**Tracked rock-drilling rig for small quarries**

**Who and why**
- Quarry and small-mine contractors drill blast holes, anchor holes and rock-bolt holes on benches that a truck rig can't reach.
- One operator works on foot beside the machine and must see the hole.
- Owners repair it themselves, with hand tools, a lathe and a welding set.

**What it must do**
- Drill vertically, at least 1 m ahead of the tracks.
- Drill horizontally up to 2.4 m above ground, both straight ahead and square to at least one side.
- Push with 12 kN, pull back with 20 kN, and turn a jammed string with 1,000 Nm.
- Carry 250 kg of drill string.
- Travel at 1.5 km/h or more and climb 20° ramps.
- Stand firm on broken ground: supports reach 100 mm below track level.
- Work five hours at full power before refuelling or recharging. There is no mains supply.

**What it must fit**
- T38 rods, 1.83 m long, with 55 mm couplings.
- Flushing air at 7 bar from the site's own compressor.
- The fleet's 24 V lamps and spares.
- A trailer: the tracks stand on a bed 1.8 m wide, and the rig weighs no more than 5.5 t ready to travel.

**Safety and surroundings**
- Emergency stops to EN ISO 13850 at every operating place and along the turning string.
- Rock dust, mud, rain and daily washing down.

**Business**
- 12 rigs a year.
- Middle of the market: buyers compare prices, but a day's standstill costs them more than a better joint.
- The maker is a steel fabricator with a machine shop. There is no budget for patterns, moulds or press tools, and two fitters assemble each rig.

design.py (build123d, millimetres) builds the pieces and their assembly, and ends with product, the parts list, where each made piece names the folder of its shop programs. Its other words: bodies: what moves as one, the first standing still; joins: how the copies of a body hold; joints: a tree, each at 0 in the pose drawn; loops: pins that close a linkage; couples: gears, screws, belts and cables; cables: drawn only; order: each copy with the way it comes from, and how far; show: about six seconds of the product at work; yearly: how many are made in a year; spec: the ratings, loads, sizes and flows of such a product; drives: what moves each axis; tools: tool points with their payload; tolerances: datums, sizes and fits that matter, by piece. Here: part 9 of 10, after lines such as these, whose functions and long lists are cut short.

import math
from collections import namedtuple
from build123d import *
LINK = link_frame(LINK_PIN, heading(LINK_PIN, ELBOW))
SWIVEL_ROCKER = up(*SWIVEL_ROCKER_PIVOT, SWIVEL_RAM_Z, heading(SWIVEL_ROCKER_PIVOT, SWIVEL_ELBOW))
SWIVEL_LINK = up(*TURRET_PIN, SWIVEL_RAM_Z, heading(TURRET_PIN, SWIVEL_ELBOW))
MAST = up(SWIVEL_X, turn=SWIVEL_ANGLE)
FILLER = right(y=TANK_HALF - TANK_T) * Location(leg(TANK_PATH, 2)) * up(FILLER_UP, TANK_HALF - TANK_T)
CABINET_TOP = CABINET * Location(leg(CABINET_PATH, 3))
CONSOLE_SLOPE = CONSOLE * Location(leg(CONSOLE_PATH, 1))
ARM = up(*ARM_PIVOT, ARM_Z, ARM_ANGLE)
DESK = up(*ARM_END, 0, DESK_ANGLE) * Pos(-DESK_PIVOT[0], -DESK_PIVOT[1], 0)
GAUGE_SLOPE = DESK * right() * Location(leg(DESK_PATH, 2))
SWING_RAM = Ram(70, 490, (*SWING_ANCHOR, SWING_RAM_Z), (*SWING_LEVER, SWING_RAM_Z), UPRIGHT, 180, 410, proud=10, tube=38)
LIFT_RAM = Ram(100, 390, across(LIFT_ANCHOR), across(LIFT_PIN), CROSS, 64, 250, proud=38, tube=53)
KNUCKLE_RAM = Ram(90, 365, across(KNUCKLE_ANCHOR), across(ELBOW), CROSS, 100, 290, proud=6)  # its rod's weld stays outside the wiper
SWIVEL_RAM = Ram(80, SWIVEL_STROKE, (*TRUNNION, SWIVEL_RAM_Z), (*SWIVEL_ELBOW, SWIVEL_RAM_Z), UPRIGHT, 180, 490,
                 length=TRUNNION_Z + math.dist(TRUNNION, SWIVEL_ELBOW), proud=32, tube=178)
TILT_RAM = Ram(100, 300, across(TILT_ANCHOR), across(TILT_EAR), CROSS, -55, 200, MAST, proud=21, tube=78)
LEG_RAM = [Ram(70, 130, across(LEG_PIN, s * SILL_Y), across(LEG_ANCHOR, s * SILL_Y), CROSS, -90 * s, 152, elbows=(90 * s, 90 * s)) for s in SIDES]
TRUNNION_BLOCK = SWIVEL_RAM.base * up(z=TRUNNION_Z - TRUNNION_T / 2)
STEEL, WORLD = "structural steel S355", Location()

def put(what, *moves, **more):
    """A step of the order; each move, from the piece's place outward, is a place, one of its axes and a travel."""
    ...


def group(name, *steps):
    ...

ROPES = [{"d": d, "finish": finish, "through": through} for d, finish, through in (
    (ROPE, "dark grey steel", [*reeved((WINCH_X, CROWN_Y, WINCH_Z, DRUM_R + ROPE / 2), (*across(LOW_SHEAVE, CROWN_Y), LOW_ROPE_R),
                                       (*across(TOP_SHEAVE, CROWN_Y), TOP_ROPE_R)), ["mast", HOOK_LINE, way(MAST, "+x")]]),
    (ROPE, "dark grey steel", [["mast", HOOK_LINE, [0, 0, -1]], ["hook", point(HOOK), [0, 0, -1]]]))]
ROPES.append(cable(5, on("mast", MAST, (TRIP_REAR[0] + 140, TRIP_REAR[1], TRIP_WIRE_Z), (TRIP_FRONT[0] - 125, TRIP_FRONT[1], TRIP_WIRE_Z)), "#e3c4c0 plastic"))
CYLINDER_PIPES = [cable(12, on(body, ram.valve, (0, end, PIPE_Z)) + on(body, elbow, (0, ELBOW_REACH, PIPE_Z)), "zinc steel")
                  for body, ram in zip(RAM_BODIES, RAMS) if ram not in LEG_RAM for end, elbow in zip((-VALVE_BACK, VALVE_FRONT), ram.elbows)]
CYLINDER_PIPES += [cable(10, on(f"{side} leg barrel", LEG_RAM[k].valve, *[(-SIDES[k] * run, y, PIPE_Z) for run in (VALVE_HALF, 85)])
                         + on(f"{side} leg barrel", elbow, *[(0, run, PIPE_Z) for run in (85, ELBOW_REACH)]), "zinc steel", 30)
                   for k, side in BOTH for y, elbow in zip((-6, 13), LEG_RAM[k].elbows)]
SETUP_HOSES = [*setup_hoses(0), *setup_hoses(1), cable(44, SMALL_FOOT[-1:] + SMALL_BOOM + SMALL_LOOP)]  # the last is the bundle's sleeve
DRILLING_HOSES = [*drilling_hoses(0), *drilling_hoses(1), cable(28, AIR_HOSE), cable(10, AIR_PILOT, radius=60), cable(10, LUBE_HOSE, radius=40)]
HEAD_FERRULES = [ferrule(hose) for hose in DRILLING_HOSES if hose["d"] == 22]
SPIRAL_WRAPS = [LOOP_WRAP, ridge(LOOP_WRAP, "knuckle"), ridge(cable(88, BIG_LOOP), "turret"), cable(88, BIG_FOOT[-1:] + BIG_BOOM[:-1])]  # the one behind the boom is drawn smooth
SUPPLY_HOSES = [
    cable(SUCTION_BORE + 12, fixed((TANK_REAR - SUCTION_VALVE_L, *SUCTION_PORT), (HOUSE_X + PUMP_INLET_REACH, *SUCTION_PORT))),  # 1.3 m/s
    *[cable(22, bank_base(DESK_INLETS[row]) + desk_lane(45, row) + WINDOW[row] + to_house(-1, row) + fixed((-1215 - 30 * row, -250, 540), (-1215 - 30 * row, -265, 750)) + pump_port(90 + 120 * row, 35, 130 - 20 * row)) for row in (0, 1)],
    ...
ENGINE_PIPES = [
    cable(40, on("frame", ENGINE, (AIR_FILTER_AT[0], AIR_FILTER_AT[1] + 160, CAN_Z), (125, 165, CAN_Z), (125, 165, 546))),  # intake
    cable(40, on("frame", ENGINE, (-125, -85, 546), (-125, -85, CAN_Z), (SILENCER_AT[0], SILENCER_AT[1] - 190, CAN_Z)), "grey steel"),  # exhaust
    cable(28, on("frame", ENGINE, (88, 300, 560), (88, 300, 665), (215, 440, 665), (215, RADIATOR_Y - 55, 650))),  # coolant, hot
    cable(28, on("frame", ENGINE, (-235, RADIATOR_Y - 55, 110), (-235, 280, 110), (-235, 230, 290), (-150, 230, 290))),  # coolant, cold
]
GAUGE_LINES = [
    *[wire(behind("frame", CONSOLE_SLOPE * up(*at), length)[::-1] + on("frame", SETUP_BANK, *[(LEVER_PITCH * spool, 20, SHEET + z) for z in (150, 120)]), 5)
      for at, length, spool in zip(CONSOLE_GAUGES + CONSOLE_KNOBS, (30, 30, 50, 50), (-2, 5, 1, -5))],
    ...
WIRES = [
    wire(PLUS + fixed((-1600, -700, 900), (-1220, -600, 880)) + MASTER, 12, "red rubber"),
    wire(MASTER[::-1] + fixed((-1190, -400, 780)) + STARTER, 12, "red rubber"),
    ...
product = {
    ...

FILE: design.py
    # Oil, at 2200 rpm: the pump's first two stages feed the two inlets of the drilling valve bank: 62 L/min at 180 bar for hammer, winch and clamp, and
    #   55 L/min at up to 200 bar for rotation (130 rpm) and feed; 37 kW in all. The desk's two knobs set the hammer's pressure and the down-feed, whose
    #   regulator ends at 14 kN: 17 would lift the legs. The sixth spool pilots the air valve at the oiler.
    #   The third stage feeds the set-up bank with 42 L/min at 250 bar (tracks, jacks, both legs on one spool, swing, lift, knuckle, swivel,
    #   tilt, slide). Both return through cooler, filter and a check valve at the tank.
    #   The tracks give their rated torque at half of their top speed.
    #   The spring brakes of tracks, feed and winch open on their motors' pressure; each set-up cylinder has a load valve,
    #   and each clamp cylinder a pilot-operated check valve. No axis has an encoder.
    # Air, from a compressor on site: line oiler, hose, flushing head, the shank's cross hole and bore; a branch, metered by a jet, oils the driver and the guide bush.
    # 24 V, battery 60 Ah and the engine's alternator: 300 A fuse on the pole, master switch, 35 mm2 to the starter (250 A); 25 A breaker, 4 mm2 to
    #   the key switch, 2.5 mm2 to J1 of the relay board (7 A). The engine block is the earth.
    #   F1 2 A: stop chain on J2 (three stop buttons and the trip wire, in series), reset button on J3, coil of K1.
    #   F2 5 A, through K1: the pump's unloading valve on J4 (1.3 A) and the fuel solenoid on J5 (1 A), so that a stop cuts oil and engine.
    #   F3 5 A: both work lamps on J6 (3.3 A). F4 2 A: beacon and engine monitor on J7 (0.6 A); the monitor reads the engine's senders and the filter's switch.
    "cables": [*ROPES, *CYLINDER_PIPES, *SUPPLY_HOSES, *ENGINE_PIPES, *SETUP_HOSES, *DRILLING_HOSES, *HEAD_FERRULES, *SPIRAL_WRAPS, *GAUGE_LINES, *WIRES],
    "order": [
        group("chassis",
            put("Axle beam-1"),
            put("Axle beam-2", WORLD, "+z", 20),
            group("right track frame",
                put("Track frame roof-1"),
                put("Track frame side-1..2", WORLD, "+z", 280),
                put("Track bulkhead-1", WORLD, "+x", 720),
                put("Chain slide-1", WORLD, "+z", 20),
            ),
            put("@right track frame", WORLD, "+z", 250),
            group("left track frame",
                put("Track frame roof-2"),
                put("Track frame side-3..4", WORLD, "+z", 280),
                put("Track bulkhead-2", WORLD, "+x", 720),
                put("Chain slide-2", WORLD, "+z", 20),
            ),
            put("@left track frame", WORLD, "+z", 250),
            put("Drive plate-1..2", WORLD, "-x", 300),
            put("Drive gusset-1..2", WORLD, "-z", 180),
            put("Drive rib-1..2", WORLD, "-z", 20),
            put("Sill-1..2", WORLD, "+z", 20),
            put("Drive tie-1..2", WORLD, "+z", 120),
            put("Sill end-1..2", WORLD, "+z", 260),
            put("Leg bracket-1..4", WORLD, "+z", 260),
            put("Cross tube-1", WORLD, "+z", 160),
            put("Deck bearer-1, Bearer packer-1..7", WORLD, "+z", 20),
            put("Cross bar-1..2", WORLD, "+z", 20),
            put("Fender bearer-1..3", WORLD, "+z", 20),
            put("Post back-1", WORLD, "+z", 220),
            put("Post sole-1", WORLD, "+z", 590),
            put("Post lug-1", WORLD, "+z", 410),
            put("Post lug-2", WORLD, "+z", 60),
            put("Post rib-1..2", WORLD, "+z", 570),
            put("Jack shelf-1..2", WORLD, "+z", 100),
            put("Deck-1", WORLD, "+z", 390),
            put("Hose duct-1", WORLD, "-y", 470),
            put("Deck edge-1", WORLD, "-y", 30),
            put("Deck edge-2", WORLD, "+y", 30),
            put("Anchor web-1", WORLD, "+z", 20),
            put("Anchor lug-1", WORLD, "+z", 120),
            put("Anchor lug-2", WORLD, "+z", 50),
            put("Anchor gusset-1..2", WORLD, "+z", 180),
            put("Arm web-1", WORLD, "-y", 30),
            put("Arm lug-1", WORLD, "+z", 180),
            put("Post foot-1", WORLD, "+z", 20),
            put("Console post-1", WORLD, "+z", 20),
            put("Post cap-1", WORLD, "+z", 20),
            put("House floor-1", WORLD, "+z", 20),
            put("House post-1..4", WORLD, "+z", 20),
            put("Roof rail-1..2", WORLD, "+z", 70),
            put("Latch keeper-1..2", WORLD, "+z", 470),
            put("Battery stop-1..2", WORLD, "+z", 20),
            put("House belly-1", WORLD, "-y", 1570),
            put("House front-1", WORLD, "+z", 1000),
            put("House rear-1", WORLD, "+z", 880),
            put("House side-1..2", WORLD, "+z", 1000),
        ),
        put("@chassis"),
        put("Door-1", WORLD, "+z", 810),
        put("Cooler door-1", WORLD, "+z", 810),
        put("Hinge leaf-1, Hinge leaf-3, Hinge strap-1, Hinge strap-3", WORLD, "+z", 740),
        put("Hinge leaf-2, Hinge leaf-4, Hinge strap-2, Hinge strap-4", WORLD, "+z", 190),
        put("Latch housing-1, Latch handle-1", WORLD, "-y", 50),
        put("Latch housing-2, Latch handle-2", WORLD, "+y", 40),
        put("Panel nut-1", WORLD, "+y", 46, WORLD, "+z", 500),
        put("Panel nut-2", WORLD, "-y", 46, WORLD, "+z", 500),
        put("Latch cam-1", WORLD, "+y", 12, WORLD, "+z", 450),
        put("Latch cam-2", WORLD, "-y", 12, WORLD, "+z", 450),
        put("Bolt M6x12-1", WORLD, "+y", 24, WORLD, "+z", 450),
        put("Bolt M6x12-2", WORLD, "-y", 24, WORLD, "+z", 450),
        group("right drive unit",
            put("Final drive motor-1, Final drive hub-1"),
            put("Track sprocket-1", WORLD, "-y", 160),
            put("Bolt M12x50-1..12", WORLD, "-y", 180),
        ),
        put("@right drive unit", WORLD, "-y", 160),
        group("left drive unit",
            put("Final drive motor-2, Final drive hub-2"),
            put("Track sprocket-2", WORLD, "+y", 160),
            put("Bolt M12x50-13..24", WORLD, "+y", 180),
        ),
        put("@left drive unit", WORLD, "+y", 160),
        put("Bolt M12x40-1, Bolt M12x40-11..12", WORLD, "+y", 130, WORLD, "-z", 350),
        put("Bolt M12x40-2..3", WORLD, "+y", 260, WORLD, "-x", 1300),
        put("Bolt M12x40-4", WORLD, "+y", 55, WORLD, "-x", 200, WORLD, "-z", 350),
        put("Bolt M12x40-5..10", WORLD, "+y", 55, WORLD, "-x", 1200),
        put("Bolt M12x40-13..15", WORLD, "-y", 130, WORLD, "-z", 350),
        put("Bolt M12x40-16..21", WORLD, "-y", 55, WORLD, "-x", 1200),
        put("Bolt M12x40-22", WORLD, "-y", 55, WORLD, "-x", 200, WORLD, "-z", 350),
        put("Bolt M12x40-23..24", WORLD, "-y", 258, WORLD, "-x", 1300),
        put("Idler yoke-1..2, Idler wheel-1..2", WORLD, "+x", 700),
        put("Tensioner valve-1, Drain plug-4", WORLD, "-y", 70),
        put("Tensioner valve-2, Drain plug-3", WORLD, "+y", 70),
        put("Bolt M12x40-25..28", WORLD, "-x", 55, WORLD, "-z", 200),
        put("Roller axle-1..8, Roller shell-1..8", WORLD, "-z", 110),
        put("Bolt M16x30-1, Bolt M16x30-3, Bolt M16x30-5, Bolt M16x30-7", WORLD, "-y", 50),
        put("Bolt M16x30-2", WORLD, "+y", 150, WORLD, "-z", 200),
        put("Bolt M16x30-4, Bolt M16x30-6", WORLD, "+y", 48, WORLD, "+x", 1450),
        put("Bolt M16x30-8", WORLD, "+y", 48, WORLD, "+z", 450),
        put("Bolt M16x30-9", WORLD, "-y", 150, WORLD, "-z", 200),
        put("Bolt M16x30-11, Bolt M16x30-13", WORLD, "-y", 48, WORLD, "+x", 1450),
        put("Bolt M16x30-10, Bolt M16x30-12, Bolt M16x30-14, Bolt M16x30-16", WORLD, "+y", 50),
        put("Bolt M16x30-15", WORLD, "-y", 48, WORLD, "+z", 450),
        group("right leg",
            put("Leg web-1"),
            put("Leg side-1..2", WORLD, "+z", 160),
            put("Leg tube-1..2", WORLD, "+z", 160),
            put("Bush 40x20-1, Bush 40x20-3", WORLD, "+y", 40),
            put("Bush 40x20-2, Bush 40x20-4", WORLD, "-y", 40),
        ),
        put("@right leg", WORLD, "+z", 390),
        group("left leg",
            put("Leg web-2"),
            put("Leg side-3..4", WORLD, "+z", 160),
            put("Leg tube-3..4", WORLD, "+z", 160),
            put("Bush 40x20-5, Bush 40x20-7", WORLD, "+y", 40),
            put("Bush 40x20-6, Bush 40x20-8", WORLD, "-y", 40),
        ),
        put("@left leg", WORLD, "+z", 390),
        put("Pin 40x134-1", WORLD, "+y", 151, WORLD, "+x", 900),
        put("Grease nipple-1", WORLD, "+y", 20, WORLD, "+x", 900),
        put("Pin cap 40-1", WORLD, "-y", 18, WORLD, "+z", 350),
        put("Bolt M12x30-1", WORLD, "-y", 42, WORLD, "+z", 300),
        put("Pin 40x134-4", WORLD, "-y", 151, WORLD, "+x", 900),
        put("Grease nipple-5", WORLD, "-y", 20, WORLD, "+x", 900),
        put("Pin cap 40-5", WORLD, "+y", 18, WORLD, "+z", 350),
        put("Bolt M12x30-5", WORLD, "+y", 42, WORLD, "+z", 300),
        group("right pad",
            put("Pad sole-1"),
            put("Pad ear-1", WORLD, "-y", 90),
            put("Pad ear-2", WORLD, "+y", 90),
        ),
        put("@right pad", WORLD, "-z", 150),
        group("left pad",
            put("Pad sole-2"),
            put("Pad ear-3", WORLD, "-y", 90),
            put("Pad ear-4", WORLD, "+y", 90),
        ),
        put("@left pad", WORLD, "-z", 150),
        put("Pin 40x134-2", WORLD, "+y", 151, WORLD, "+z", 250),
        put("Grease nipple-2", WORLD, "+y", 20, WORLD, "+z", 250),
        put("Pin cap 40-2", WORLD, "-y", 20),
        put("Bolt M12x30-2", WORLD, "-y", 50),
        put("Pin 40x134-5", WORLD, "-y", 151, WORLD, "+z", 250),
        put("Grease nipple-6", WORLD, "-y", 20, WORLD, "+z", 250),
        put("Pin cap 40-6", WORLD, "+y", 20),
        put("Bolt M12x30-6", WORLD, "+y", 50),
        group("right leg cylinder",
            group("right leg barrel",
                put("Barrel 70x130-1"),
                put("Cylinder base 70-3", LEG_RAM[0].base, "-z", 30),
                put("Port boss-11..12", WORLD, "+y", 20),
                put("Valve pad-6", WORLD, "+z", 120),
                put("Cylinder eye-3", WORLD, "-y", 90),
                put("Bush 40x50-3", WORLD, "+y", 70),
            ),
            put("@right leg barrel"),
            group("right leg piston rod",
                put("Rod 40x130-1"),
                put("Cylinder eye-7", WORLD, "+z", 60),
                put("Bush 40x50-7", WORLD, "-y", 70),
                group("right leg gland",
                    put("Gland 70-3"),
                    put("Gland ring 70-3", LEG_RAM[0].base, "-z", 30),
                    put("Rod seal 40-3", LEG_RAM[0].base, "-z", 50),
                    put("Wiper 40-3", LEG_RAM[0].base, "+z", 30),
                ),
                put("@right leg gland", LEG_RAM[0].base, "-z", 210),
                group("right leg piston",
                    put("Piston 70-3"),
                    put("Piston O-ring-6", LEG_RAM[0].base, "+z", 40),
                    put("Piston seal 70-3", LEG_RAM[0].base, "-z", 40),
                ),
                put("@right leg piston", LEG_RAM[0].base, "-z", 80),
                put("Piston nut-6", LEG_RAM[0].base, "-z", 50),
            ),
            put("@right leg piston rod", LEG_RAM[0].base, "+z", 200),
            put("Load valve-6", WORLD, "+y", 30),
            put("Port elbow-11..12", WORLD, "+y", 30),
        ),
        put("@right leg cylinder", WORLD, "+z", 100),
        group("left leg cylinder",
            group("left leg barrel",
                put("Barrel 70x130-2"),
                put("Cylinder base 70-4", LEG_RAM[0].base, "-z", 30),
                put("Port boss-13..14", WORLD, "-y", 20),
                put("Valve pad-7", WORLD, "+z", 120),
                put("Cylinder eye-4", WORLD, "-y", 90),
                put("Bush 40x50-4", WORLD, "+y", 70),
            ),
            put("@left leg barrel"),
            group("left leg piston rod",
                put("Rod 40x130-2"),
                put("Cylinder eye-8", WORLD, "+z", 60),
                put("Bush 40x50-8", WORLD, "-y", 70),
                group("left leg gland",
                    put("Gland 70-4"),
                    put("Gland ring 70-4", LEG_RAM[0].base, "-z", 30),
                    put("Rod seal 40-4", LEG_RAM[0].base, "-z", 50),
                    put("Wiper 40-4", LEG_RAM[0].base, "+z", 30),
                ),
                put("@left leg gland", LEG_RAM[0].base, "-z", 210),
                group("left leg piston",
                    put("Piston 70-4"),
                    put("Piston O-ring-7", LEG_RAM[0].base, "+z", 40),
                    put("Piston seal 70-4", LEG_RAM[0].base, "-z", 40),
                ),
                put("@left leg piston", LEG_RAM[0].base, "-z", 80),
                put("Piston nut-7", LEG_RAM[0].base, "-z", 50),
            ),
            put("@left leg piston rod", LEG_RAM[0].base, "+z", 200),
            put("Load valve-7", WORLD, "-y", 30),
            put("Port elbow-13..14", WORLD, "-y", 30),
        ),
        put("@left leg cylinder", WORLD, "+z", 100),
        put("Leg spacer-1..4", WORLD, "+z", 90),
        put("Pin 40x134-3", WORLD, "+y", 151, WORLD, "+z", 200),
        put("Grease nipple-3", WORLD, "+y", 20, WORLD, "+z", 200),
        put("Pin cap 40-3", WORLD, "-y", 20),
        put("Bolt M12x30-3", WORLD, "-y", 50),
        put("Pin 40x134-6", WORLD, "-y", 151, WORLD, "+z", 200),
        put("Grease nipple-7", WORLD, "-y", 20, WORLD, "+z", 200),
        put("Pin cap 40-7", WORLD, "+y", 20),
        put("Bolt M12x30-7", WORLD, "+y", 50),
        put("Pin 40x92-1", WORLD, "+y", 109, WORLD, "+z", 200),
        put("Grease nipple-4", WORLD, "+y", 20, WORLD, "+z", 200),
        put("Pin cap 40-4", WORLD, "-y", 18, WORLD, "+z", 200),
        put("Bolt M12x30-4", WORLD, "-y", 40, WORLD, "+z", 200),
        put("Pin 40x92-2", WORLD, "-y", 109, WORLD, "+z", 350),
        put("Grease nipple-8", WORLD, "-y", 20, WORLD, "+z", 350),
        put("Pin cap 40-8", WORLD, "+y", 18, WORLD, "+z", 350),
        put("Bolt M12x30-8", WORLD, "+y", 40, WORLD, "+z", 300),
        put("Track chain-1", in_place="wound"),
        put("Track chain-2", in_place="wound"),
        put("Rivet nut-1, Rivet nut-4", WORLD, "-x", 102, WORLD, "+z", 850),
        put("Rivet nut-2..3, Rivet nut-5..6", WORLD, "+x", 30),
        put("Rivet nut-7", WORLD, "+x", 30),
        put("Rivet nut-8..15", WORLD, "+z", 30),
        put("Wire grommet-1", WORLD, "+x", 20),
        put("Loom grommet-1", WORLD, "+x", 20),
        put("Hose grommet-3..4, Port grommet-1", WORLD, "-x", 20),
        put("Hose grommet-1..2", WORLD, "+x", 1440),
        put("Board pillar-1..6", WORLD, "+x", 30),
        put("Relay board-1", WORLD, "+x", 20),
        put("Board screw-1..6", WORLD, "+x", 30),
        group("cabinet",
            put("Cabinet shell-1"),
            put("Cabinet end-1", WORLD, "+z", 310),
            put("Cabinet lid end-1", WORLD, "+z", 310),
            put("Cabinet back-1", WORLD, "-x", 20),
            put("Rivet nut-16..19", WORLD, "-x", 30),
            put("Rivet nut-20..23", WORLD, "+y", 30),
            put("Key switch-1", CABINET_TOP, "+z", 70),
            put("Reset button-1", CABINET_TOP, "+z", 60),
            put("Stop button-1", CABINET_TOP, "+z", 60),
            put("Panel nut-3..4", CABINET_TOP, "-z", 46, WORLD, "-x", 200),
            put("Panel nut-5", CABINET_TOP, "-z", 96, WORLD, "-x", 100),
        ),
        put("@cabinet", WORLD, "+x", 30),
        put("Button screw M6x12-1..4", WORLD, "-x", 105, WORLD, "+z", 350),
        put("Cabinet lid-1", WORLD, "+z", 250),
        put("Button screw M6x12-5..8", WORLD, "+y", 30),
        put("Engine mount-1..4", WORLD, "+z", 30),
        group("power unit",
            put("Engine-1"),
            put("Pump stack-1", WORLD, "-y", 60),
            put("Bolt M12x35-1..2", WORLD, "-y", 400),
        ),
        put("@power unit", WORLD, "+z", 20),
        put("Bolt M12x30-19, Bolt M12x30-21..22", WORLD, "+z", 660),
        put("Bolt M12x30-20", WORLD, "+z", 45, WORLD, "-y", 550, WORLD, "+z", 800),
        put("Air filter-1", WORLD, "+z", 20),
        put("Silencer-1", path=[[0, 0, 5], [80, 0, 0], [0, 0, 250]]),
        put("Bolt M8x16-1..2, Bolt M8x16-4", WORLD, "+z", 190),
        put("Bolt M8x16-3", WORLD, "+z", 23, WORLD, "-y", 501, WORLD, "+z", 200),
        put("Cooler-1", path=[[0, 50, 0], [0, 0, 900]]),
        put("Bolt M10x20-1..2", WORLD, "+z", 810),
        put("Door seal-1", WORLD, "-y", 50, WORLD, "+z", 800),
        group("air duct",
            put("Air duct-1"),
            put("Air duct-2", WORLD, "+x", 20),
            put("Air duct top-1", WORLD, "+z", 20),
        ),
        put("@air duct", WORLD, "+z", 780),
        put("Bolt M6x12-3..5", WORLD, "+z", 120),
        put("Battery-1", WORLD, "+z", 40),
        put("Battery fuse-1", WORLD, "+z", 40),
        put("Battery strap-1", WORLD, "+z", 397, WORLD, "+x", 2350),
        put("Bolt M8x12-1", WORLD, "+z", 591, WORLD, "+x", 2300),
        put("Bolt M8x12-2", WORLD, "+z", 230),
        put("Return filter-1", WORLD, "+z", 20),
        put("Bolt M10x20-3..4", WORLD, "+z", 350),
        group("front panel",
            put("Front panel-1"),
            put("Engine monitor-1", WORLD, "+x", 40),
            put("Master switch-1", WORLD, "+x", 60),
            put("Circuit breaker-1", WORLD, "+x", 60),
            put("Panel nut-7..9", WORLD, "-x", 60),
        ),
        put("@front panel", MAST, "-y", 74, WORLD, "+z", 950),
        put("Button screw M6x12-17, Button screw M6x12-20", WORLD, "+x", 23, WORLD, "+z", 950),
        put("Button screw M6x12-18..19, Button screw M6x12-21..22", WORLD, "+x", 30),
        put("House lamp-1", WORLD, "+x", 30),
        group("right jack cylinder",
            group("right jack barrel",
                put("Barrel 70x380-1"),
                put("Jack flange-1", WORLD, "+z", 350),
                put("Cylinder base 70-5", WORLD, "+z", 30),
                put("Port boss-17..18", WORLD, "+y", 20),
                put("Valve pad-9", WORLD, "+y", 20),
            ),
            put("@right jack barrel"),
            group("right jack piston rod",
                put("Rod 40x380-1"),
                put("Jack foot-1", WORLD, "-z", 20),
                group("right jack gland",
                    put("Gland 70-5"),
                    put("Gland ring 70-5", WORLD, "+z", 30),
                    put("Rod seal 40-6", WORLD, "+z", 50),
                    put("Wiper 40-6", WORLD, "-z", 30),
                ),
                put("@right jack gland", WORLD, "+z", 510),
                group("right jack piston",
                    put("Piston 70-5"),
                    put("Piston O-ring-9", WORLD, "-z", 40),
                    put("Piston seal 70-5", WORLD, "+z", 40),
                ),
                put("@right jack piston", WORLD, "+z", 80),
                put("Piston nut-9", WORLD, "+z", 50),
            ),
            put("@right jack piston rod", WORLD, "-z", 500),
            put("Load valve-9", WORLD, "+y", 30),
            put("Port elbow-17..18", WORLD, "+y", 30),
        ),
        put("@right jack cylinder", WORLD, "-y", 330),
        group("left jack cylinder",
            group("left jack barrel",
                put("Barrel 70x380-2"),
                put("Jack flange-2", WORLD, "+z", 350),
                put("Cylinder base 70-6", WORLD, "+z", 30),
                put("Port boss-19..20", WORLD, "-y", 20),
                put("Valve pad-10", WORLD, "-y", 20),
            ),
            put("@left jack barrel"),
            group("left jack piston rod",
                put("Rod 40x380-2"),
                put("Jack foot-2", WORLD, "-z", 20),
                group("left jack gland",
                    put("Gland 70-6"),
                    put("Gland ring 70-6", WORLD, "+z", 30),
                    put("Rod seal 40-7", WORLD, "+z", 50),
                    put("Wiper 40-7", WORLD, "-z", 30),
                ),
                put("@left jack gland", WORLD, "+z", 510),
                group("left jack piston",
                    put("Piston 70-6"),
                    put("Piston O-ring-10", WORLD, "-z", 40),
                    put("Piston seal 70-6", WORLD, "+z", 40),
                ),
                put("@left jack piston", WORLD, "+z", 80),
                put("Piston nut-10", WORLD, "+z", 50),
            ),
            put("@left jack piston rod", WORLD, "-z", 500),
            put("Load valve-10", WORLD, "-y", 30),
            put("Port elbow-19..20", WORLD, "-y", 30),
        ),
        put("@left jack cylinder", WORLD, "+y", 330),
        put("Bolt M12x45-1", WORLD, "+z", 60, WORLD, "-y", 200),
        put("Bolt M12x45-2", WORLD, "+z", 56, WORLD, "-y", 300),
        put("Bolt M12x45-3..4", WORLD, "+z", 60),
        put("Bolt M12x45-5..8", WORLD, "+z", 60, WORLD, "+y", 300),
        put("Line oiler-1", WORLD, "+z", 20),
        put("Bolt M10x20-5..6", WORLD, "+z", 210),

        group("swing bracket",
            put("Swing sleeve-1"),
            put("Swing rib-1", WORLD, "+z", 280),
            put("Swing rib-2", WORLD, "+z", 240),
            put("Swing web-1", WORLD, "-z", 50),
            put("Swing web-2", WORLD, "+z", 50),
            put("Swing cheek-1..2", WORLD, "+z", 390),
            put("Cheek boss-1", WORLD, "-y", 110),
            put("Cheek boss-2", WORLD, "+y", 110),
            group("swing lever",
                put("Lever web-1"),
                put("Swing lever-1", WORLD, "-z", 20),
                put("Swing lever-2", WORLD, "+z", 20),
            ),
            put("@swing lever", WORLD, "+z", 280),
            put("Bush 80x80-1", WORLD, "-z", 100),
            put("Bush 80x80-2", WORLD, "+z", 100),
            group("lift cylinder",
                group("lift barrel",
                    put("Barrel 100x390-1"),
                    put("Cylinder base 100-1", LIFT_RAM.base, "-z", 30),
                    put("Port boss-3..4", LIFT_RAM.barrel, "+x", 30),
                    put("Valve pad-2", LIFT_RAM.barrel, "+x", 20),
                    put("Heavy eye-1", WORLD, "-y", 100),
                    put("Bush 60x50-1", WORLD, "+y", 70),
                ),
                put("@lift barrel"),
                group("lift piston rod",
                    put("Rod 56x390-1"),
                    put("Heavy eye-4", WORLD, "+z", 50),
                    put("Bush 60x50-4", WORLD, "-y", 70),
                    group("lift gland",
                        put("Gland 100-1"),
                        put("Gland ring 100-1", LIFT_RAM.base, "-z", 30),
                        put("Rod seal 56-1", LIFT_RAM.base, "-z", 50),
                        put("Wiper 56-1", LIFT_RAM.base, "+z", 30),
                    ),
                    put("@lift gland", LIFT_RAM.base, "-z", 200),
                    put("Lift stop tube-1", LIFT_RAM.base, "-z", 120),
                    group("lift piston",
                        put("Piston 100-1"),
                        put("Piston O-ring-2", LIFT_RAM.base, "+z", 40),
                        put("Piston seal 100-1", LIFT_RAM.base, "-z", 40),
                    ),
                    put("@lift piston", LIFT_RAM.base, "-z", 80),
                    put("Piston nut-2", LIFT_RAM.base, "-z", 50),
                ),
                put("@lift piston rod", LIFT_RAM.base, "+z", 190),
                put("Load valve-2", LIFT_RAM.barrel, "+x", 30),
                put("Port elbow-3..4", LIFT_RAM.barrel, "+x", 30),
            ),
            put("@lift cylinder", LIFT_RAM.base, "+z", 110),
            put("Pin 60x242-2", WORLD, "+y", 260),
            put("Grease nipple-13", WORLD, "+y", 20),
            put("Pin cap 60-2", WORLD, "-y", 20),
            put("Bolt M16x35-2", WORLD, "-y", 50),
        ),
        put("Thrust ring-1", WORLD, "+x", 300),
        put("@swing bracket", WORLD, "+x", 440),
        put("Pin 80x375-1", WORLD, "+z", 390),
        put("Grease nipple-9", WORLD, "+z", 20),
        put("Pin cap 80-1", WORLD, "-z", 37, WORLD, "+x", 700),
        put("Bolt M16x35-10", WORLD, "-z", 70, WORLD, "+x", 650),
        group("swing cylinder",
            group("swing barrel",
                put("Barrel 70x490-1"),
                put("Cylinder base 70-1", SWING_RAM.base, "-z", 30),
                put("Port boss-1..2", SWING_RAM.base, "-x", 30),
                put("Valve pad-1", WORLD, "+z", 80),
                put("Cylinder eye-1", WORLD, "+z", 90),
                put("Bush 40x50-1", WORLD, "+z", 70),
            ),
            put("@swing barrel"),
            group("swing piston rod",
                put("Rod 40x490-1"),
                put("Cylinder eye-5", WORLD, "+z", 60),
                put("Bush 40x50-5", WORLD, "-z", 70),
                group("swing gland",
                    put("Gland 70-1"),
                    put("Gland ring 70-1", SWING_RAM.base, "-z", 30),
                    put("Rod seal 40-1", SWING_RAM.base, "-z", 50),
                    put("Wiper 40-1", SWING_RAM.base, "+z", 30),
                ),
                put("@swing gland", SWING_RAM.base, "-z", 370),
                put("Swing stop tube-1", SWING_RAM.base, "-z", 110),
                group("swing piston",
                    put("Piston 70-1"),
                    put("Piston O-ring-1", SWING_RAM.base, "+z", 40),
                    put("Piston seal 70-1", SWING_RAM.base, "-z", 40),
                ),
                put("@swing piston", SWING_RAM.base, "-z", 80),
                put("Piston nut-1", SWING_RAM.base, "-z", 50),
            ),
            put("@swing piston rod", SWING_RAM.base, "+z", 360),
            put("Load valve-1", SWING_RAM.base, "-x", 30),
            put("Port elbow-1..2", SWING_RAM.base, "-x", 30),
        ),
        put("@swing cylinder", SWING_RAM.base, "+z", 25, SWING_RAM.base, "-x", 130),
        put("Pin 40x92-3", WORLD, "+z", 110),
        put("Grease nipple-10", WORLD, "+z", 20),
        put("Pin cap 40-9", WORLD, "-z", 18, WORLD, "+x", 280, WORLD, "-y", 300),
        put("Bolt M12x30-9", WORLD, "-z", 111, WORLD, "-y", 300),
        put("Pin 40x92-4", WORLD, "+z", 110),
        put("Grease nipple-11", WORLD, "+z", 20),
        put("Pin cap 40-10", WORLD, "-z", 10, WORLD, "+x", 900),
        put("Bolt M12x30-10", WORLD, "-z", 34, WORLD, "+x", 900),
        group("tank",
            put("Tank floor-1"),
            put("Valve pad-12..13", WORLD, "-z", 20),
            put("Tank back-1", WORLD, "+z", 20),
            put("Suction socket-1, Filler neck-1", WORLD, "+x", 20),
            put("Valve pad-11", WORLD, "+z", 740),
            put("Tank divider-1", WORLD, "+z", 760),
            put("Tank baffle-1", WORLD, "+z", 760),
            put("Tank top-1", WORLD, "+z", 770),
            put("Hand hole ring-1", WORLD, "+x", 20),
            put("Tank side-1", WORLD, "+z", 770),
            put("Fuel side-1", WORLD, "+z", 770),
            put("Valve pad-14..15", WORLD, "-y", 60),
            put("Valve pad-16..17, Fuel bend-1", WORLD, "+y", 60),
            put("Filler neck-2", FILLER, "+z", 380),
            put("Filler neck-3", WORLD, "+z", 320),
            put("Console pad-1", WORLD, "+z", 570),
            put("Filler cap-1", FILLER, "+z", 380),
            put("Filler cap-2", WORLD, "+z", 320),
            put("Drain plug-1..2", WORLD, "-z", 30),
            put("Level gauge-1", WORLD, "-y", 60),
            put("Banjo bolt-1..2", WORLD, "-y", 60),
            put("Level gauge-2", WORLD, "+y", 60),
            put("Banjo bolt-3..4", WORLD, "+y", 60),
            put("Hand hole gasket-1", WORLD, "+x", 20),
            put("Hand hole cover-1", WORLD, "+x", 20),
            put("Bolt M8x16-9..14", WORLD, "+x", 30),
        ),
        put("@tank", WORLD, "+z", 790),
        put("Bolt M10x20-7..12", WORLD, "+z", 40),
        put("Suction valve-1", path=[[-150, 0, 0], [0, 0, 150], [-40, 0, 0], [0, 0, 700]]),
        put("Return valve-1", path=[[-60, 0, 0], [0, 0, 530], [-40, 0, 0], [0, 0, 270]]),
        group("roof",
            put("Roof-1"),
            put("Mast rest-1", WORLD, "+z", 20),
            put("Beacon base-1, Beacon lens-1", WORLD, "+z", 40),
            put("Panel nut-6", WORLD, "-z", 40),
        ),
        put("@roof", WORLD, "+z", 40),
        put("Button screw M6x12-9..16", WORLD, "+z", 30),
        group("console",
            put("Console shell-1"),
            put("Console rear end-1", WORLD, "+z", 330),
            put("Console front end-1", WORLD, "+z", 330),
            put("Console back-1", WORLD, "+z", 330),
            put("Console rail-1", WORLD, "+z", 310),
            put("Console rail-2", WORLD, "+z", 100),
            put("Rail bar-1..2", WORLD, "-y", 30),
            put("Rivet nut-24..27", WORLD, "-y", 20, WORLD, "+z", 300),
            put("Gauge case-1..2, Gauge dial-1..2", CONSOLE_SLOPE, "+z", 50),
            put("Control knob-1..2", CONSOLE_SLOPE, "+z", 110),
            put("Stop button-2", WORLD, "-x", 60),
            put("Panel nut-10..12", CONSOLE_SLOPE, "-z", 360),
            put("Panel nut-13", CONSOLE_SLOPE, "-z", 74, WORLD, "-y", 150, WORLD, "+z", 200),
            put("Panel nut-14", WORLD, "+x", 46, WORLD, "-y", 200),
        ),
        put("@console", WORLD, "+z", 280),
        put("Set-up valve bank-1", WORLD, "-y", 270),
        put("Bolt M8x25-1..4", WORLD, "-y", 330),
        put("Fascia-1", WORLD, "-y", 64, WORLD, "+z", 550),
        put("Button screw M6x12-23..26", WORLD, "-y", 20, WORLD, "+z", 550),
        group("console arm",
            put("Arm sleeve-1"),
            put("Arm sleeve-2", WORLD, "+z", 20),
            put("Arm side-1..2", WORLD, "+z", 150),
            put("Arm flange-1", WORLD, "-z", 30),
            put("Arm flange-2", WORLD, "+z", 30),
            put("Bush 30x30-1, Bush 30x30-3", WORLD, "+z", 50),
            put("Bush 30x30-2, Bush 30x30-4", WORLD, "-z", 50),
        ),
        put("@console arm", ARM, "+y", 100),
        put("Friction washer-1..2", ARM, "+y", 100),
        put("Disc spring-1", ARM, "+y", 100),
        put("Pin 30x174-1", WORLD, "+z", 190),
        put("Pin cap 30-1", WORLD, "-z", 20),
        put("Bolt M10x25-1", WORLD, "-z", 40),
        group("desk",
            put("Desk pan-1"),
            put("Desk spine-1", DESK, "+x", 400),
            put("Desk lug-1, Desk top lug-1", DESK, "-x", 20),
            put("Desk shell-1", WORLD, "+z", 370),
            put("Desk end-1..2", WORLD, "+z", 370),
            put("Desk hood-1", WORLD, "+z", 20),
            put("Hood end-1..2", WORLD, "+z", 110),
            put("Desk rail-1", WORLD, "+z", 150),
            put("Desk rail bar-1", WORLD, "+z", 30),
            put("Desk stay-1..2", WORLD, "-z", 430),
            put("Rivet nut-28..31", WORLD, "+z", 130),
            put("Gauge case-3..6, Gauge dial-3..6", GAUGE_SLOPE, "+z", 350),
            put("Stop button-3, Control knob-3..4", GAUGE_SLOPE, "+z", 350),
            put("Panel nut-15..18, Panel nut-20..21", GAUGE_SLOPE, "-z", 96, WORLD, "-z", 60, DESK, "-y", 20, DESK, "+x", 214, WORLD, "+z", 300),
            put("Panel nut-19", GAUGE_SLOPE, "-z", 96, WORLD, "-z", 60, DESK, "+y", 20, DESK, "+x", 214, WORLD, "+z", 300),
            put("Drilling valve bank-1", WORLD, "+z", 30, DESK, "+x", 5, WORLD, "+z", 410),
            put("Bolt M8x16-5..8", WORLD, "-z", 40),
            put("Lever plate-1", WORLD, "+z", 120),
            put("Button screw M6x12-27..30", WORLD, "+z", 130),
            put("Rivet nut-32..36", DESK, "+y", 40),
            put("Rivet nut-37..41", DESK, "-y", 40),
            put("Desk cover-1", DESK, "+y", 30),
            put("Desk cover-2", DESK, "-y", 30),
            put("Button screw M6x12-37..41", DESK, "+y", 40),
            put("Button screw M6x12-42..46", DESK, "-y", 40),
        ),
        put("@desk", DESK, "+y", 520),
        put("Friction washer-3..4", ARM, "+y", 190),
        put("Disc spring-2", ARM, "+y", 190),
        put("Pin 30x174-2", WORLD, "+z", 190),
        put("Pin cap 30-2", WORLD, "-z", 20),
        put("Bolt M10x25-2", WORLD, "-z", 40),
        put("Lock pin-1..2", WORLD, "+z", 50),
        group("boom",
            put("Boom side-1"),
            put("Boom web-1", WORLD, "+z", 920),
            put("Boom web-2", WORLD, "+z", 850),
            put("Boom tube-1..2", WORLD, "+y", 210),
            put("Rocker tube-1", WORLD, "+y", 210),
            put("Boom side-2", WORLD, "-y", 30),
            put("Boom boss-1, Boom boss-3", WORLD, "-y", 90),
            put("Boom boss-2, Boom boss-4", WORLD, "+y", 90),
            put("Hose eye-1", WORLD, "+z", 360),
            put("Bush 60x60-1, Bush 60x60-3", WORLD, "+y", 80),
            put("Bush 60x60-2, Bush 60x60-4", WORLD, "-y", 80),
            put("Bush 40x50-10", WORLD, "+y", 70),
            put("Bush 40x50-11", WORLD, "-y", 70),
        ),
        put("@boom", WORLD, "+z", 700),
        put("Pin 60x242-1", WORLD, "+y", 260),
        put("Grease nipple-12", WORLD, "+y", 20),
        put("Pin cap 60-1", WORLD, "-y", 20),
        put("Bolt M16x35-1", WORLD, "-y", 50),
        put("Pin 60x190-1", WORLD, "+y", 210),
        put("Grease nipple-14", WORLD, "+y", 20),
        put("Pin cap 60-3", WORLD, "-y", 20),
        put("Bolt M16x35-3", WORLD, "-y", 50),
        group("rocker",
            put("Rocker tie-1"),
            put("Rocker-1..2", WORLD, "+z", 140),
        ),
        put("@rocker", WORLD, "+z", 250),
        put("Pin 40x242-1", WORLD, "+y", 260),
        put("Grease nipple-17", WORLD, "+y", 20),
        put("Pin cap 40-11", WORLD, "-y", 20),
        put("Bolt M12x30-11", WORLD, "-y", 50),
        group("knuckle",
            put("Housing plate-1"),
            put("Knuckle cheek-1", WORLD, "-y", 200),
            put("Knuckle cheek-2", WORLD, "+y", 60),
            put("Knuckle front-1", WORLD, "+x", 300),
            put("Housing wall-1", WORLD, "+z", 20),
            put("Housing web-1", WORLD, "+z", 190),
            put("Swivel sleeve-1", WORLD, "+z", 50),
            put("Housing plate-2", WORLD, "+z", 50),
            put("Hose eye-2", WORLD, "+x", 140),
            put("Bush 80x80-3", WORLD, "-z", 100),
            put("Bush 80x80-4", WORLD, "+z", 100),
            put("Bush 60x20-1", WORLD, "-z", 40),
            put("Bush 60x20-2", WORLD, "+z", 40),
        ),
        put("@knuckle", WORLD, "+z", 150),
        put("Pin 60x242-3", WORLD, "+y", 260),
        put("Grease nipple-15", WORLD, "+y", 20),
        put("Pin cap 60-4", WORLD, "-y", 20),
        put("Bolt M16x35-4", WORLD, "-y", 50),
        group("link",
            put("Link tube-1"),
            put("Link plate-1", WORLD, "-y", 40),
            put("Link plate-2", WORLD, "+y", 40),
            put("Link spacer-1..2", WORLD, "+z", 210),
            put("Bush 40x50-12", WORLD, "+y", 70),
            put("Bush 40x50-13", WORLD, "-y", 70),
            put("Bush 60x30-1", WORLD, "-y", 80),
            put("Bush 60x30-2", WORLD, "+y", 80),
            put("Bush 60x30-3", WORLD, "-y", 40),
            put("Bush 60x30-4", WORLD, "+y", 40),
            put("Grease nipple-34..35", LINK, "+x", 20),
        ),
        put("@link", WORLD, "-x", 630),
        put("Pin 40x242-2", WORLD, "+y", 260),
        put("Grease nipple-19", WORLD, "+y", 20),
        put("Pin cap 40-12", WORLD, "-y", 20),
        put("Bolt M12x30-12", WORLD, "-y", 50),
        group("knuckle cylinder",
            group("knuckle barrel",
                put("Barrel 90x365-1"),
                put("Cylinder base 90-1", KNUCKLE_RAM.base, "-z", 30),
                put("Port boss-5..6", KNUCKLE_RAM.barrel, "+x", 30),
                put("Valve pad-3", WORLD, "+z", 270),
                put("Heavy eye-2", WORLD, "-y", 100),
                put("Bush 60x50-2", WORLD, "+y", 70),
            ),
            put("@knuckle barrel"),
            group("knuckle piston rod",
                put("Rod 50x365-1"),
                put("Heavy eye-5", WORLD, "+z", 50),
                put("Bush 60x50-5", WORLD, "-y", 70),
                group("knuckle gland",
                    put("Gland 90-1"),
                    put("Gland ring 90-1", KNUCKLE_RAM.base, "-z", 30),
                    put("Rod seal 50-1", KNUCKLE_RAM.base, "-z", 50),
                    put("Wiper 50-1", KNUCKLE_RAM.base, "+z", 30),
                ),
                put("@knuckle gland", KNUCKLE_RAM.base, "-z", 320),
                group("knuckle piston",
                    put("Piston 90-1"),
                    put("Piston O-ring-3", KNUCKLE_RAM.base, "+z", 40),
                    put("Piston seal 90-1", KNUCKLE_RAM.base, "-z", 40),
                ),
                put("@knuckle piston", KNUCKLE_RAM.base, "-z", 80),
                put("Piston nut-3", KNUCKLE_RAM.base, "-z", 50),
            ),
            put("@knuckle piston rod", KNUCKLE_RAM.base, "+z", 310),
            put("Load valve-3", KNUCKLE_RAM.barrel, "+x", 30),
            put("Port elbow-5..6", KNUCKLE_RAM.barrel, "+x", 30),
        ),
        put("@knuckle cylinder", WORLD, "+z", 810),
        put("Pin 60x190-2", WORLD, "+y", 210),
        put("Grease nipple-16", WORLD, "+y", 20),
        put("Pin cap 60-5", WORLD, "-y", 20),
        put("Bolt M16x35-5", WORLD, "-y", 50),
        put("Pin 60x242-4", WORLD, "+y", 260),
        put("Grease nipple-18", WORLD, "+y", 20),
        put("Pin cap 60-6", WORLD, "-y", 20),
        put("Bolt M16x35-6", WORLD, "-y", 50),
        group("swivel rocker",
            put("Swivel rocker tube-1"),
            put("Swivel rocker-1", WORLD, "+z", 150),
            put("Swivel rocker-2", WORLD, "+z", 80),
            put("Bush 40x50-14", WORLD, "-z", 70),
            put("Bush 40x50-15", WORLD, "+z", 70),
            put("Bush 40x40-1", WORLD, "-z", 60),
            put("Bush 40x40-2", WORLD, "+z", 60),
            put("Grease nipple-36..37", SWIVEL_ROCKER, "+x", 20),
        ),
        put("@swivel rocker", SWIVEL_ROCKER, "-y", 410),
        put("Pin 40x210-1", WORLD, "-z", 230),
        put("Grease nipple-21", WORLD, "-z", 20),
        put("Pin cap 40-13", WORLD, "+z", 20),
        put("Bolt M12x30-13", WORLD, "+z", 50),
        group("swivel cylinder",
            group("swivel barrel",
                put("Barrel 80x660-1"),
                put("Trunnion block-1", SWIVEL_RAM.base, "+z", 190),
                put("Cylinder base 80-1", SWIVEL_RAM.base, "-z", 30),
                put("Port boss-15..16", SWIVEL_RAM.barrel, "+x", 30),
                put("Valve pad-8", WORLD, "+z", 80),
            ),
            put("@swivel barrel"),
            group("swivel piston rod",
                put("Rod 40x660-1"),
                put("Cylinder eye-9", WORLD, "+z", 60),
                put("Bush 40x50-9", WORLD, "-z", 70),
                group("swivel gland",
                    put("Gland 80-1"),
                    put("Gland ring 80-1", SWIVEL_RAM.base, "-z", 30),
                    put("Rod seal 40-5", SWIVEL_RAM.base, "-z", 50),
                    put("Wiper 40-5", SWIVEL_RAM.base, "+z", 30),
                ),
                put("@swivel gland", SWIVEL_RAM.base, "-z", 320),
                put("Swivel stop tube-1", SWIVEL_RAM.base, "-z", 270),
                group("swivel piston",
                    put("Piston 80-1"),
                    put("Piston O-ring-8", SWIVEL_RAM.base, "+z", 40),
                    put("Piston seal 80-1", SWIVEL_RAM.base, "-z", 40),
                ),
                put("@swivel piston", SWIVEL_RAM.base, "-z", 80),
                put("Piston nut-8", SWIVEL_RAM.base, "-z", 50),
            ),
            put("@swivel piston rod", SWIVEL_RAM.base, "+z", 330),
            put("Load valve-8", SWIVEL_RAM.barrel, "+x", 30),
            put("Port elbow-15..16", SWIVEL_RAM.barrel, "+x", 30),
        ),
        put("@swivel cylinder", SWIVEL_RAM.base, "-z", 900),
        put("Trunnion pin-1", WORLD, "+z", 70),
        put("Grease nipple-32", WORLD, "+z", 20),
        put("Trunnion pin-2", WORLD, "-z", 70),
        put("Grease nipple-33", WORLD, "-z", 20),
        put("Bolt M12x45-41..42", TRUNNION_BLOCK, "-x", 60),
        group("turret",
            put("Turret back-1"),
            put("Turret plate-1", WORLD, "-z", 20),
            put("Turret plate-2", WORLD, "+z", 20),
            put("Turret cheek-1..2", WORLD, "+z", 20),
            put("Turret tube-1", MAST, "+y", 260),
            put("Cheek boss-3", MAST, "-y", 120),
            put("Cheek boss-4", MAST, "+y", 120),
            put("Hose eye-3", WORLD, "+z", 210),
            put("Bush 60x60-5", MAST, "+y", 80),
            put("Bush 60x60-6", MAST, "-y", 80),
        ),
        put("@turret", MAST, "+x", 70),
        put("Thrust ring-2..3", WORLD, "-y", 200),
        put("Pin 80x300-1", WORLD, "-z", 320),
        put("Grease nipple-20", WORLD, "-z", 20),
        put("Pin cap 80-2", WORLD, "+z", 7, WORLD, "+y", 550),
        put("Bolt M16x35-11", WORLD, "+z", 50),
        group("swivel link",
            put("Swivel link tube-1"),
            put("Swivel link-1", WORLD, "+z", 210),
            put("Swivel link-2", WORLD, "+z", 100),
            put("Bush 40x50-16", WORLD, "-z", 70),
            put("Bush 40x50-17", WORLD, "+z", 70),
        ),
        put("@swivel link", SWIVEL_LINK, "+y", 110),
        put("Pin 40x174-1", WORLD, "-z", 190),
        put("Grease nipple-22", WORLD, "-z", 20),
        put("Pin cap 40-14", WORLD, "+z", 20),
        put("Bolt M12x30-14", WORLD, "+z", 50),
        put("Pin 40x300-1", WORLD, "-z", 320),
        put("Grease nipple-23", WORLD, "-z", 20),
        put("Pin cap 40-15", WORLD, "+z", 230),
        put("Bolt M12x30-15", WORLD, "+z", 50),
        group("tilt cylinder",
            group("tilt barrel",
                put("Barrel 100x300-1"),
                put("Cylinder base 100-2", TILT_RAM.base, "-z", 30),
                put("Port boss-7..8", TILT_RAM.barrel, "+x", 20),
                put("Valve pad-4", WORLD, "+z", 120),
                put("Heavy eye-3", MAST, "-y", 100),
                put("Bush 60x50-3", MAST, "+y", 70),
            ),
            put("@tilt barrel"),
            group("tilt piston rod",
                put("Rod 56x300-1"),
                put("Heavy eye-6", WORLD, "+z", 80),
                put("Bush 60x50-6", MAST, "-y", 70),
                group("tilt gland",
                    put("Gland 100-2"),
                    put("Gland ring 100-2", TILT_RAM.base, "-z", 30),
                    put("Rod seal 56-2", TILT_RAM.base, "-z", 50),
                    put("Wiper 56-2", TILT_RAM.base, "+z", 30),
                ),
                put("@tilt gland", TILT_RAM.base, "-z", 410),
                put("Tilt stop tube-1", TILT_RAM.base, "-z", 150),
                group("tilt piston",
                    put("Piston 100-2"),
                    put("Piston O-ring-4", TILT_RAM.base, "+z", 40),
                    put("Piston seal 100-2", TILT_RAM.base, "-z", 40),
                ),
                put("@tilt piston", TILT_RAM.base, "-z", 80),
                put("Piston nut-4", TILT_RAM.base, "-z", 50),
            ),
            put("@tilt piston rod", TILT_RAM.base, "+z", 400),
            put("Load valve-4", TILT_RAM.barrel, "+x", 30),
            put("Port elbow-7..8", TILT_RAM.barrel, "+x", 30),
        ),
        put("@tilt cylinder", WORLD, "+z", 110),
        put("Pin 60x242-5", MAST, "+y", 260),
        put("Grease nipple-25", MAST, "+y", 20),
        put("Pin cap 60-8", MAST, "-y", 20),
        put("Bolt M16x35-8", MAST, "-y", 60),
        group("cradle",
            put("Cradle top-1"),
            put("Cradle side-1", MAST, "-y", 90),
            put("Cradle side-2", MAST, "+y", 90),
            put("Cradle rib-1", MAST, "-x", 70),
            put("Cradle rib-2", MAST, "+x", 1190),
            put("Cradle rib-3..4", MAST, "+x", 950),
            put("Cradle rib-5..6", MAST, "+x", 710),
            put("Cradle rib-7..8", MAST, "+x", 470),
            put("Cradle rib-9..10", MAST, "+x", 230),
            put("Cradle rib-11..12", MAST, "+x", 60),
            put("Tilt boss-1", MAST, "-y", 140),
            put("Tilt boss-2", MAST, "+y", 140),
            put("Cradle boss-1", MAST, "-y", 140),
            put("Cradle boss-2", MAST, "+y", 140),
            put("Hose eye-4", WORLD, "-z", 240),
            group("slide cylinder",
                group("slide barrel",
                    put("Barrel 70x780-1"),
                    put("Cylinder base 70-2", MAST, "+x", 30),
                    put("Port boss-9..10", MAST, "+y", 30),
                    put("Valve pad-5", WORLD, "+z", 80),
                    put("Cylinder eye-2", WORLD, "+z", 100),
                    put("Bush 40x50-2", MAST, "+y", 70),
                ),
                put("@slide barrel"),
                group("slide piston rod",
                    put("Rod 40x780-1"),
                    put("Cylinder eye-6", WORLD, "+z", 80),
                    put("Bush 40x50-6", MAST, "-y", 70),
                    group("slide gland",
                        put("Gland 70-2"),
                        put("Gland ring 70-2", MAST, "+x", 30),
                        put("Rod seal 40-2", MAST, "+x", 50),
                        put("Wiper 40-2", MAST, "-x", 30),
                    ),
                    put("@slide gland", MAST, "+x", 830),
                    group("slide piston",
                        put("Piston 70-2"),
                        put("Piston O-ring-5", MAST, "-x", 40),
                        put("Piston seal 70-2", MAST, "+x", 40),
                    ),
                    put("@slide piston", MAST, "+x", 80),
                    put("Piston nut-5", MAST, "+x", 50),
                ),
                put("@slide piston rod", MAST, "-x", 820),
                put("Load valve-5", MAST, "+y", 30),
                put("Port elbow-9..10", MAST, "+y", 30),
            ),
            put("@slide cylinder", MAST, "-x", 100),
            put("Pin 40x284-1", MAST, "+y", 300),
            put("Grease nipple-27", MAST, "+y", 20),
            put("Pin cap 40-16", MAST, "-y", 20),
            put("Bolt M12x30-16", MAST, "-y", 50),
        ),
        put("@cradle", WORLD, "+z", 150),
        put("Pin 60x284-1", MAST, "+y", 300),
        put("Grease nipple-24", MAST, "+y", 20),
        put("Pin cap 60-7", MAST, "-y", 20),
        put("Bolt M16x35-7", MAST, "-y", 60),
        put("Pin 60x284-2", MAST, "+y", 300),
        put("Grease nipple-26", MAST, "+y", 20),
        put("Pin cap 60-9", MAST, "-y", 20),
        put("Bolt M16x35-9", MAST, "-y", 50),
        put("Slide strip-1..2", WORLD, "+z", 20),
        put("Slide spacer-1..2", WORLD, "+z", 20),
        put("Slide side pad-1..4", WORLD, "+z", 20),
        put("Slide shim-1..2", WORLD, "+z", 20),
        group("mast",
            put("Mast bottom-1"),
            put("Chain guide-1..2", WORLD, "+z", 20),
            put("Mast side-1..2", WORLD, "+z", 20),
            put("Idler boss-1", MAST, "-y", 110),
            put("Idler boss-2", MAST, "+y", 110),
            put("Feed bearing boss-1", MAST, "+y", 260),
            put("Feed drive pad-1", WORLD, "+z", 140),
            put("Mast top-1", WORLD, "+z", 30),
            put("Mast rail-1..2", WORLD, "+z", 20),
            put("Chain guide-3..4", WORLD, "+z", 30),
            put("Mast crown end-1", WORLD, "+z", 170),
            put("Mast foot end-1", WORLD, "+z", 180),
            put("Carriage stop-1..4", WORLD, "+z", 20),
            put("Slide lug-1", MAST, "-y", 140),
            put("Slide lug-2", MAST, "+y", 140),
            put("Rear trip bracket-1", MAST, "-x", 240),
            put("Front trip bracket-1", MAST, "-y", 50),
            put("Feed bearing outer-1, Feed bearing inner-1", MAST, "+y", 240),
            put("Feed spacer-1", WORLD, "+z", 90),
            put("Feed sprocket-1", WORLD, "+z", 120),
            put("Feed drive-1, Feed drive shaft-1", MAST, "+y", 260),
            put("Bolt M10x110-1..6", MAST, "+y", 220),
            group("feed idler",
                put("Feed idler-1"),
                put("Bush 40x50-18", MAST, "+y", 70),
            ),
            put("@feed idler", WORLD, "+z", 150),
            put("Pin 40x242-3", MAST, "+y", 260),
            put("Grease nipple-29", MAST, "+y", 20),
            put("Pin cap 40-18", MAST, "-y", 20),
            put("Bolt M12x30-18", MAST, "-y", 50),
        ),
        put("@mast", WORLD, "+z", 160),
        put("Slide retainer-1", MAST, "+y", 80),
        put("Slide retainer-2", MAST, "-y", 80),
        put("Bolt M12x45-9..36", WORLD, "+z", 60),
        put("Pin 40x92-5", MAST, "+y", 110),
        put("Grease nipple-28", MAST, "+y", 20),
        put("Pin cap 40-17", MAST, "-y", 20),
        put("Bolt M12x30-17", MAST, "-y", 50),
        put("Trip spring-1", MAST, "+x", 50),
        put("Trip switch-1", MAST, "-x", 50),
        put("Nut M10-1", MAST, "-x", 30),
        put("Nut M10-2", MAST, "+x", 30),
        group("crown",
            put("Crown flange-1"),
            put("Crown cheek-1", WORLD, "+z", 270),
            put("Crown back-1", WORLD, "+z", 410),
            group("hook stop",
                put("Stop tie-1"),
                put("Hook stop-1", MAST, "-y", 30),
                put("Hook stop-2", MAST, "+y", 30),
            ),
            put("@hook stop", WORLD, "+z", 100),
            put("Crown cheek-2", WORLD, "+z", 590),
            put("Crown rib-1..2", WORLD, "+z", 360),
            put("Rope keeper-1", WORLD, "+z", 100),
        ),
        put("@crown", WORLD, "+z", 270),
        put("Bolt M12x30-23..26", MAST, "-x", 50),
        group("top sheave",
            put("Top sheave-1"),
            put("Bush 30x30-5", MAST, "+y", 50),
            put("Bush 30x30-6", MAST, "-y", 50),
        ),
        put("@top sheave", MAST * Rot(0, -30, 0), "-x", 14, MAST, "-x", 150),
        group("lower sheave",
            put("Lower sheave-1"),
            put("Bush 30x30-7", MAST, "+y", 50),
            put("Bush 30x30-8", MAST, "-y", 50),
        ),
        put("@lower sheave", WORLD, "-z", 190),
        put("Pin 30x84-1", MAST, "+y", 100),
        put("Grease nipple-30", MAST, "+y", 20),
        put("Pin cap 30-3", MAST, "-y", 20),
        put("Bolt M10x25-3", MAST, "-y", 50),
        put("Pin 30x84-2", MAST, "+y", 100),
        put("Grease nipple-31", MAST, "+y", 20),
        put("Pin cap 30-4", MAST, "-y", 20),
        put("Bolt M10x25-4", MAST, "-y", 40),
        put("Lamp bracket-1, Crown lamp-1", MAST, "-y", 30),
        put("Bolt M10x20-13", MAST, "-y", 130),
        put("Winch frame-1, Winch drum-1", WORLD, "-z", 20),
        put("Bolt M12x25-1..4", WORLD, "-z", 270),
        put("Hook weight-1, Hook-1", MAST, "+x", 170),
        group("hose tray",
            put("Hose tray-1"),
            put("Tray arm-1", MAST, "+x", 910),
            put("Tray arm-2", MAST, "+x", 260),
        ),
        put("@hose tray", WORLD, "-z", 260),
        put("Bolt M10x20-14..17", WORLD, "-z", 110),
        group("carriage",
            put("Carriage plate-1"),
            put("Chain anchor-1..2", WORLD, "-z", 30),
            put("Guide plate-1..2", WORLD, "+z", 170),
            put("Guide box-1..2", WORLD, "+z", 160),
            put("Shelf foot-1", WORLD, "+z", 40),
            put("Shelf arm-1", WORLD, "+z", 40),
            put("Carrier shelf-1", WORLD, "+z", 90),
            put("Wear pad-1..2", WORLD, "-z", 20),
            put("Pad sleeve-1..6", WORLD, "-z", 30),
            put("Button screw M6x12-31..36", WORLD, "-z", 40),
            put("Head dowel-1..2", WORLD, "+z", 40),
